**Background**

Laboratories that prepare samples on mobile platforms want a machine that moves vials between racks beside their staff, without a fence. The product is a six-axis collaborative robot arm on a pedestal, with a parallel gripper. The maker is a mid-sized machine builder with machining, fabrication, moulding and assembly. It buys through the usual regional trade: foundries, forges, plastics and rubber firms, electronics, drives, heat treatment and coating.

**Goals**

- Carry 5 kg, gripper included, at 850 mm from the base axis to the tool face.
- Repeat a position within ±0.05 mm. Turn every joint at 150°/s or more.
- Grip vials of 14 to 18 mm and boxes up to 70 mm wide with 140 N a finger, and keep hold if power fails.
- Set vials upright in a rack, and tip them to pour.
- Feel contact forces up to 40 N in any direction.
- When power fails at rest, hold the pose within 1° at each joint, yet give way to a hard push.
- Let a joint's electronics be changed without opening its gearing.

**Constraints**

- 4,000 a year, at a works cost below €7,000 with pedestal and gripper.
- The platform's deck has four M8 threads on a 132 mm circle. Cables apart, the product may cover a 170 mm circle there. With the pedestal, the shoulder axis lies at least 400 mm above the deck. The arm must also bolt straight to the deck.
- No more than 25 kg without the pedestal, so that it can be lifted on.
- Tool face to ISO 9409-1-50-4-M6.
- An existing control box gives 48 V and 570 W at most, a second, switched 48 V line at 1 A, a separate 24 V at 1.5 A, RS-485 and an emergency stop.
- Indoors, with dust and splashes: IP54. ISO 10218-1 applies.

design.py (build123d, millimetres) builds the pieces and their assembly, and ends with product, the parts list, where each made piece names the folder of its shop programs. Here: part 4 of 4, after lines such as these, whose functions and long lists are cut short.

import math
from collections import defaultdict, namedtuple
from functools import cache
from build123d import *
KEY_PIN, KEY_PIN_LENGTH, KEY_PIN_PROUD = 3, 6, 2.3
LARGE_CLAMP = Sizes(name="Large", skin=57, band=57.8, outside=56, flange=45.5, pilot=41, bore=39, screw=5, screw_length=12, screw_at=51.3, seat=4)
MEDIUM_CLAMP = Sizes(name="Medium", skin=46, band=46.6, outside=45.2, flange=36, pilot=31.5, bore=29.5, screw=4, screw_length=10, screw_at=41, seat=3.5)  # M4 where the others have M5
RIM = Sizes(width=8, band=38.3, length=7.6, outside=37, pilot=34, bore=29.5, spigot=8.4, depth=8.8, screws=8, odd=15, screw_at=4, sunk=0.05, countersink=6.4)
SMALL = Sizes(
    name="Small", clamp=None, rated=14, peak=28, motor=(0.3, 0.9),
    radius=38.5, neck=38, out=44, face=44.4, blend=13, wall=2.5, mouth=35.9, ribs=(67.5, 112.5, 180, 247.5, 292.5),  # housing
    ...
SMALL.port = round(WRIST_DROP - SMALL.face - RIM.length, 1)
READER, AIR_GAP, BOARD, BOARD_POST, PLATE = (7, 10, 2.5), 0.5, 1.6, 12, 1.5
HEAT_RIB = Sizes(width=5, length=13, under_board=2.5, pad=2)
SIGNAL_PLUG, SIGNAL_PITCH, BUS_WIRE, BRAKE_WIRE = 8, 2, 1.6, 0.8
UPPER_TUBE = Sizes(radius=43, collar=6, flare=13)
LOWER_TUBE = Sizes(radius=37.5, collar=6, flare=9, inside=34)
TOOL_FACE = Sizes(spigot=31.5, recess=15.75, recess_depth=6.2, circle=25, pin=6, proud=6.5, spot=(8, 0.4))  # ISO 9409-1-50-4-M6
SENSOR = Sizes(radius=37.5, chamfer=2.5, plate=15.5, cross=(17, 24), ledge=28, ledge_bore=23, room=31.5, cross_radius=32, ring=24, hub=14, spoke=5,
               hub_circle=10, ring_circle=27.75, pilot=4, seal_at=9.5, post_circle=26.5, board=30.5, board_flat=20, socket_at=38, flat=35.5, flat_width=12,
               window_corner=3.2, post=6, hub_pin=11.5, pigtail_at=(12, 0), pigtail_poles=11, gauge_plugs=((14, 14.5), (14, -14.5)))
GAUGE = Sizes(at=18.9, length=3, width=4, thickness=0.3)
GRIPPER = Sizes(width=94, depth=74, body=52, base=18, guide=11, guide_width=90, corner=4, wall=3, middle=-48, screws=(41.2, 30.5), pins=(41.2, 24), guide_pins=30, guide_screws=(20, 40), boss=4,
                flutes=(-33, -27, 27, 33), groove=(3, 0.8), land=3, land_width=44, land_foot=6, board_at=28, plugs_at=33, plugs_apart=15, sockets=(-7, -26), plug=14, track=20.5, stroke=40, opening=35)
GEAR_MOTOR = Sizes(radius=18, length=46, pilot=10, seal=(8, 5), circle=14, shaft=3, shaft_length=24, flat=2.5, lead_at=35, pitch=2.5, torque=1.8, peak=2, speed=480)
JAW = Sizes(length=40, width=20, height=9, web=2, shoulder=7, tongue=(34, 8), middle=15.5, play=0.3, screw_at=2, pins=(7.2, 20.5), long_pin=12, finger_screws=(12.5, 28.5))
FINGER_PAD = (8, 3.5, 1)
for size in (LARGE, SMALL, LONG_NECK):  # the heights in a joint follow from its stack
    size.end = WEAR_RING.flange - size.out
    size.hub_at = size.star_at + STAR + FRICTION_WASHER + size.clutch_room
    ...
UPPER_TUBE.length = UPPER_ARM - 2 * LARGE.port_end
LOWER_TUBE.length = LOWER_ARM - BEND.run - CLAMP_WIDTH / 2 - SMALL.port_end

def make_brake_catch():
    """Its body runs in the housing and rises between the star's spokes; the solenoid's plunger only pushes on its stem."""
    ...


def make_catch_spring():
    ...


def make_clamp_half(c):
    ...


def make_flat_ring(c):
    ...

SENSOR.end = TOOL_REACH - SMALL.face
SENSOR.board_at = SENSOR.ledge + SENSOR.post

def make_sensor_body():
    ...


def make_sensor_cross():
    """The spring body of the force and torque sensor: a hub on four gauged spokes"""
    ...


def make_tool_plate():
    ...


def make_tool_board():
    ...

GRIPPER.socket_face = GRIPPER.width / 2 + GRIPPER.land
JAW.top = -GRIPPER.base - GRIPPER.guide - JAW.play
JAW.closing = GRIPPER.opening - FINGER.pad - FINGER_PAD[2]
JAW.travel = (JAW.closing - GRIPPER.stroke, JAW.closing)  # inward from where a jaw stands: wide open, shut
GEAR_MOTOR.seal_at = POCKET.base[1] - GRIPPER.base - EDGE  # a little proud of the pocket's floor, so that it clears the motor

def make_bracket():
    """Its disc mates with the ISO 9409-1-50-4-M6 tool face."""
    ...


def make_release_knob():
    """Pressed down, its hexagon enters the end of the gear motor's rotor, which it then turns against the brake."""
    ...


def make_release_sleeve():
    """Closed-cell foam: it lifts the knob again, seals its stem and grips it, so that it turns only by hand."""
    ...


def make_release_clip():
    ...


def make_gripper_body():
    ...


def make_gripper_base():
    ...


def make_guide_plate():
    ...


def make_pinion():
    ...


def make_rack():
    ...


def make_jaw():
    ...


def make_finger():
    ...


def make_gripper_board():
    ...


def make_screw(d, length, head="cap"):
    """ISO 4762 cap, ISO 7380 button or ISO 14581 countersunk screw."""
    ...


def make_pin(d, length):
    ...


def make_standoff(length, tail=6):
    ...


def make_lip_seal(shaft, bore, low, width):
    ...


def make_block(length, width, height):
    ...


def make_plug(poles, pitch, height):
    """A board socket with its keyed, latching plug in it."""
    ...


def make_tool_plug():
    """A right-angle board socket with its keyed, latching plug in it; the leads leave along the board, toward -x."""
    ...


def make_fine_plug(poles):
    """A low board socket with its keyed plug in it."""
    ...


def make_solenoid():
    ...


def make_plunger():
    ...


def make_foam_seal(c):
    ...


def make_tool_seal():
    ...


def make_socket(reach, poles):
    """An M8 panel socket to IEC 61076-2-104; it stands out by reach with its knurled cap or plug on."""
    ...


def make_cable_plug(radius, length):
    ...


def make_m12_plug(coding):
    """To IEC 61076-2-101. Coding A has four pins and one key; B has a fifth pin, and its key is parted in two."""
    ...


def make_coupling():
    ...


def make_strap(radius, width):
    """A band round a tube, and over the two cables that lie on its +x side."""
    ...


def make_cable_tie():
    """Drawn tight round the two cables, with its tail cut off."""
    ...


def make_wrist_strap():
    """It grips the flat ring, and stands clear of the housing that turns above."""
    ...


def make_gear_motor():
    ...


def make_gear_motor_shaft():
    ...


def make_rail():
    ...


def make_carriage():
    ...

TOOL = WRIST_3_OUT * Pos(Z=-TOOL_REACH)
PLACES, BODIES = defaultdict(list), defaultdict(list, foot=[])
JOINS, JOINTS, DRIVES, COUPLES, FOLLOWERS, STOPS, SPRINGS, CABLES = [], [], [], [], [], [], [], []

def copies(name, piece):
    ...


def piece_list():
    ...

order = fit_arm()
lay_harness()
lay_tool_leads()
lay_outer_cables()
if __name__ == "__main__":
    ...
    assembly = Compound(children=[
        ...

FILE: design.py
        *copies("Brake catch", make_brake_catch()),  # Brake catch
        *copies("Catch spring", make_catch_spring()),  # Catch spring
        *copies("Solenoid", make_solenoid()),  # Solenoid
        *copies("Solenoid plunger", make_plunger()),  # Solenoid plunger
        *copies("Solenoid screw", make_screw(2, 5)),  # Solenoid screw
        *copies("Encoder screw", make_screw(2, 5)),  # Encoder screw
        *copies("Encoder reader", make_block(*READER)),  # Encoder reader
        *copies("Signal plug", make_plug(2, SIGNAL_PITCH, SIGNAL_PLUG)),  # Signal plug
        *copies("Bus plug", make_plug(3, SIGNAL_PITCH, SIGNAL_PLUG)),  # Bus plug
        *copies("Thermal pad", make_block(HEAT_RIB.width, HEAT_RIB.length, HEAT_RIB.pad)),  # Thermal pad
        *copies("Board standoff", make_standoff(BOARD_POST)),  # Board standoff
        *copies("Lid standoff", make_standoff(SMALL.lid_post)),  # Lid standoff
        *copies("Key pin", make_pin(KEY_PIN, KEY_PIN_LENGTH)),  # Key pin
        *copies("Large clamp half", make_clamp_half(LARGE_CLAMP)),  # Large clamp half
        *copies("Large clamp screw", make_screw(LARGE_CLAMP.screw, LARGE_CLAMP.screw_length)),  # Large clamp screw
        *copies("Large foam seal", make_foam_seal(LARGE_CLAMP)),  # Large foam seal
        *copies("Large flat ring", make_flat_ring(LARGE_CLAMP)),  # Large flat ring
        *copies("Medium clamp half", make_clamp_half(MEDIUM_CLAMP)),  # Medium clamp half
        *copies("Medium clamp screw", make_screw(MEDIUM_CLAMP.screw, MEDIUM_CLAMP.screw_length)),  # Medium clamp screw
        *copies("Medium foam seal", make_foam_seal(MEDIUM_CLAMP)),  # Medium foam seal
        *copies("Medium flat ring", make_flat_ring(MEDIUM_CLAMP)),  # Medium flat ring
        *copies("Small flat ring", make_flat_ring(RIM)),  # Small flat ring
        *copies("Rim screw", make_screw(3, 8, "countersunk")),  # Rim screw
        *copies("Sensor body", make_sensor_body()),  # Sensor body
        *copies("Sensor cross", make_sensor_cross()),  # Sensor cross
        *copies("Strain gauge", make_block(GAUGE.length, GAUGE.width, GAUGE.thickness)),  # Strain gauge
        *copies("Tool plate", make_tool_plate()),  # Tool plate
        *copies("Tool seal", make_tool_seal()),  # Tool seal
        *copies("Sensor hub screw", make_screw(4, 12)),  # Sensor hub screw
        *copies("Sensor ring screw", make_screw(4, 10)),  # Sensor ring screw
        *copies("Tool standoff", make_standoff(SENSOR.post, 3.5)),  # Tool standoff
        *copies("Tool board", make_tool_board()),  # Tool board
        *copies("Tool board screw", make_screw(3, 5, "button")),  # Tool board screw
        *copies("Tool plug", make_tool_plug()),  # Tool plug
        *copies("Gauge plug", make_fine_plug(10)),  # Gauge plug
        *copies("Pigtail plug", make_fine_plug(SENSOR.pigtail_poles)),  # Pigtail plug
        *copies("Tool socket", make_socket(10, 8)),  # Tool socket
        *copies("Bracket", make_bracket()),  # Bracket
        *copies("Tool pin", make_pin(TOOL_FACE.pin, 10)),  # Tool pin
        *copies("Release knob", make_release_knob()),  # Release knob
        *copies("Release sleeve", make_release_sleeve()),  # Release sleeve
        *copies("Release clip", make_release_clip()),  # Release clip
        *copies("Tool screw", make_screw(6, 12)),  # Tool screw
        *copies("Gripper body", make_gripper_body()),  # Gripper body
        *copies("Gripper screw", make_screw(4, 12)),  # Gripper screw
        *copies("Gripper base", make_gripper_base()),  # Gripper base
        *copies("Base screw", make_screw(3, 12)),  # Base screw
        *copies("Guide plate", make_guide_plate()),  # Guide plate
        *copies("Guide screw", make_screw(3, 16)),  # Guide screw
        *copies("Gear motor", make_gear_motor()),  # Gear motor
        *copies("Gear motor shaft", make_gear_motor_shaft()),  # Gear motor shaft
        *copies("Gear motor plug", make_plug(9, GEAR_MOTOR.pitch, SIGNAL_PLUG)),  # Gear motor plug
        *copies("Gear motor screw", make_screw(3, 8)),  # Gear motor screw
        *copies("Gripper seal", make_lip_seal(GEAR_MOTOR.shaft, GEAR_MOTOR.seal[0], GEAR_MOTOR.seal_at, GEAR_MOTOR.seal[1])),  # Gripper seal
        *copies("Pinion", make_pinion()),  # Pinion
        *copies("Guide rail", make_rail()),  # Guide rail
        *copies("Carriage", make_carriage()),  # Carriage
        *copies("Rail screw", make_screw(3, 8)),  # Rail screw
        *copies("Rack", make_rack()),  # Rack
        *copies("Rack screw", make_screw(3, 8, "button")),  # Rack screw
        *copies("Jaw", make_jaw()),  # Jaw
        *copies("Jaw pin", make_pin(KEY_PIN, JAW.long_pin)),  # Jaw pin
        *copies("Jaw screw", make_screw(3, 12)),  # Jaw screw
        *copies("Finger", make_finger()),  # Finger
        *copies("Finger pad", make_block(*FINGER_PAD)),  # Finger pad
        *copies("Finger screw", make_screw(4, 14)),  # Finger screw
        *copies("Gripper board", make_gripper_board()),  # Gripper board
        *copies("Gripper socket", make_socket(GRIPPER.plug, 3)),  # Gripper socket
        *copies("Gripper bus socket", make_socket(GRIPPER.plug, 4)),  # Gripper bus socket
        *copies("Upper strap", make_strap(UPPER_TUBE.radius, 20)),  # Upper strap
        *copies("Cable tie", make_cable_tie()),  # Cable tie
        *copies("Lower strap", make_strap(LOWER_TUBE.radius, 20)),  # Lower strap
        *copies("Wrist strap", make_wrist_strap()),  # Wrist strap
        *copies("Arm cable plug", make_cable_plug(14, 70)),  # Arm cable plug
        *copies("Gripper cable plug", make_m12_plug("A")),  # Gripper cable plug
        *copies("Gripper bus plug", make_m12_plug("B")),  # Gripper bus plug
        *copies("Cable coupling", make_coupling()),  # Cable coupling
    ])

    product = {
        "name": "Six-axis collaborative arm, 5 kg, with pedestal and parallel gripper",
        "yearly": 4000,
        "pieces": piece_list(),
        "bodies": BODIES,
        "joins": JOINS,
        "joints": JOINTS,
        # Large joints: 1.7 N m x 101 x 0.73 = 125 N m. Small ones: 0.3 N m x 101 x 0.6 = 18 N m, of which their gears bear 14 for long.
        # The brake stars run dry, steel on bronze, with a friction of 0.2 to 0.35: they slip at 1.3 to 2.6 and 0.2 to 0.4 N m, and a torque gauge checks each before its gear goes in.
        # So they hold at least 133 and 20 N m at the joint, against 118 and 16 of weight and payload.
        # A joint that is forced back gives way by 362 and 66, under the 369 and 70 that its gear bears for a moment.
        # A catch spring pushes with 2 N in the star and 3 N clear of it; at 100 C its solenoid still gives 2.9 and 4.1 N.
        # The gripper's pinion gives each finger 150 N, less the drag of seal, teeth and guide. That puts 13.7 N m on its carriage, 15.3 at the peak: a static safety of 2.6 and 2.4.
        "drives": DRIVES,
        "couples": COUPLES,
        "followers": FOLLOWERS,
        "stops": STOPS,
        "springs": SPRINGS,

        # Rails
        #   48 V, 12 A at most, fused in the control box, which also takes the braking energy: arm cable plug, gland, then the red and black pair from board to board
        #     (2.5 mm2 and XT30 as far as the elbow; 0.75 mm2 and Nano-Fit in the wrist). Each wrist board has a 7 A fuse at its inlet, the tool board one of 1.5 A.
        #   48 V brake release, 1 A, fused in the control box and switched there apart from the motors' rail: the third core of the white cable, beside the RS-485 pair.
        #   12 V, 0.1 A, from each joint board's step-down converter: gate drivers.
        #   3.3 V, 0.1 A, from each board's second converter: processor, transceiver, encoder readers, strain gauges.
        #   24 V, 1.5 A, from the tool board's converter: tool socket (grey lead, whose 24 V and ground have two cores and two poles each).
        #   24 V, 1.5 A, from the control box by the first outer cable: gripper board. The second outer cable is its RS-485 line.
        #     Neither fits the other's sockets: the supply has a 3-pole M8 and an A-coded M12 (pin 1 24 V, pin 3 ground), the bus a 4-pole M8 and B-coded M12s (pins 2 and 4 the pair, 3 ground, 1 open).
        # Loads
        #   Joint motors: the bridge on their own board, blue, yellow and green leads (large 13.6 A rated and 24 A peak on MR30, small 2.4 and 7.2 A on Nano-Fit).
        #   Brake solenoids: the release line and the brake switch on their own board, two black leads. They pull in one after the other with 0.67 A,
        #     and are then pulsed to hold at 12 V. The catches are drawn pushed clear, as they stand under power.
        #   Encoders: both readers of a joint are soldered to its board. Eight strain gauge bridges: white leads and two plugs to the tool board's converters.
        #   Gripper motor, with its encoder and brake: the gripper board, one black cable and its plug.
        #   Stop button: on the pendant of the control box, which takes away the 48 V, the 24 V and the release line. No turning motor can feed that line,
        #     so the springs set all six catches. There is no fan.
        # Each outer cable has 760 mm between the straps on the two tubes: the stretched arm takes 565 of them, and an elbow folded right shut the other way would take 735.
        # At base and wrist they have slack for the work at a bench; while they are on, the controller's limits keep base and wrist from whole turns. A pair or a sheathed lead is drawn as one
        "cables": CABLES,
        # The arm's cable comes with its gland threaded on, and its inner plugs pass the foot's M16 hole.
        # The wrist's leads pass their tubes with bare crimps, which then latch into their plugs.
        # Each lead is plugged before its clamp, rim or lid is shut, every screw goes in with thread locker, and both ends of the gripper's body get sealing compound
        "order": order,
        "tools": [{"on": "Tool plate-1", "at": TOOL.position, "payload_kg": 5}],  # with the gripper; far out at its pads, wrist 1 bears a 3 kg workpiece for long
        "stands": False,
        "mounted": ["Pedestal-1"],  # by the four M8 bolts of the platform
        "show": [{"move": {"shoulder": -22, "elbow": 2, "wrist 1": -20}, "seconds": 1.2},
                 {"move": {"grip": 230}, "seconds": 0.6},
                 {"move": {"shoulder": 4, "elbow": 12, "wrist 1": 16}, "seconds": 1},
                 {"move": {"base": 70, "shoulder": -20, "elbow": 35, "wrist 1": 15, "wrist 2": 25}, "seconds": 1.4},
                 {"move": {"wrist 3": 80}, "seconds": 0.8},
                 {"move": {"wrist 3": 0}, "seconds": 0.6},
                 {"move": {"grip": 0}, "seconds": 0.5},
                 {"move": {"base": 0, "shoulder": 0, "elbow": 0, "wrist 1": 0, "wrist 2": 0}, "seconds": 1.2}],
        "spec": {"grams": 20600 + 5900 + 1200, "volts": 48, "watts": 570, "ip": 54, "mates": [["Tool plate-1", "PCD 50"], ["Foot-1", "PCD 132"], ["Pedestal-1", "PCD 132"]],
                 "work": [{"drive": "grip", "by": "motor", "out": "right jaw", "travel": GRIPPER.stroke, "newtons": 140, "rated": 1000 * GEAR_MOTOR.torque}]},
    }
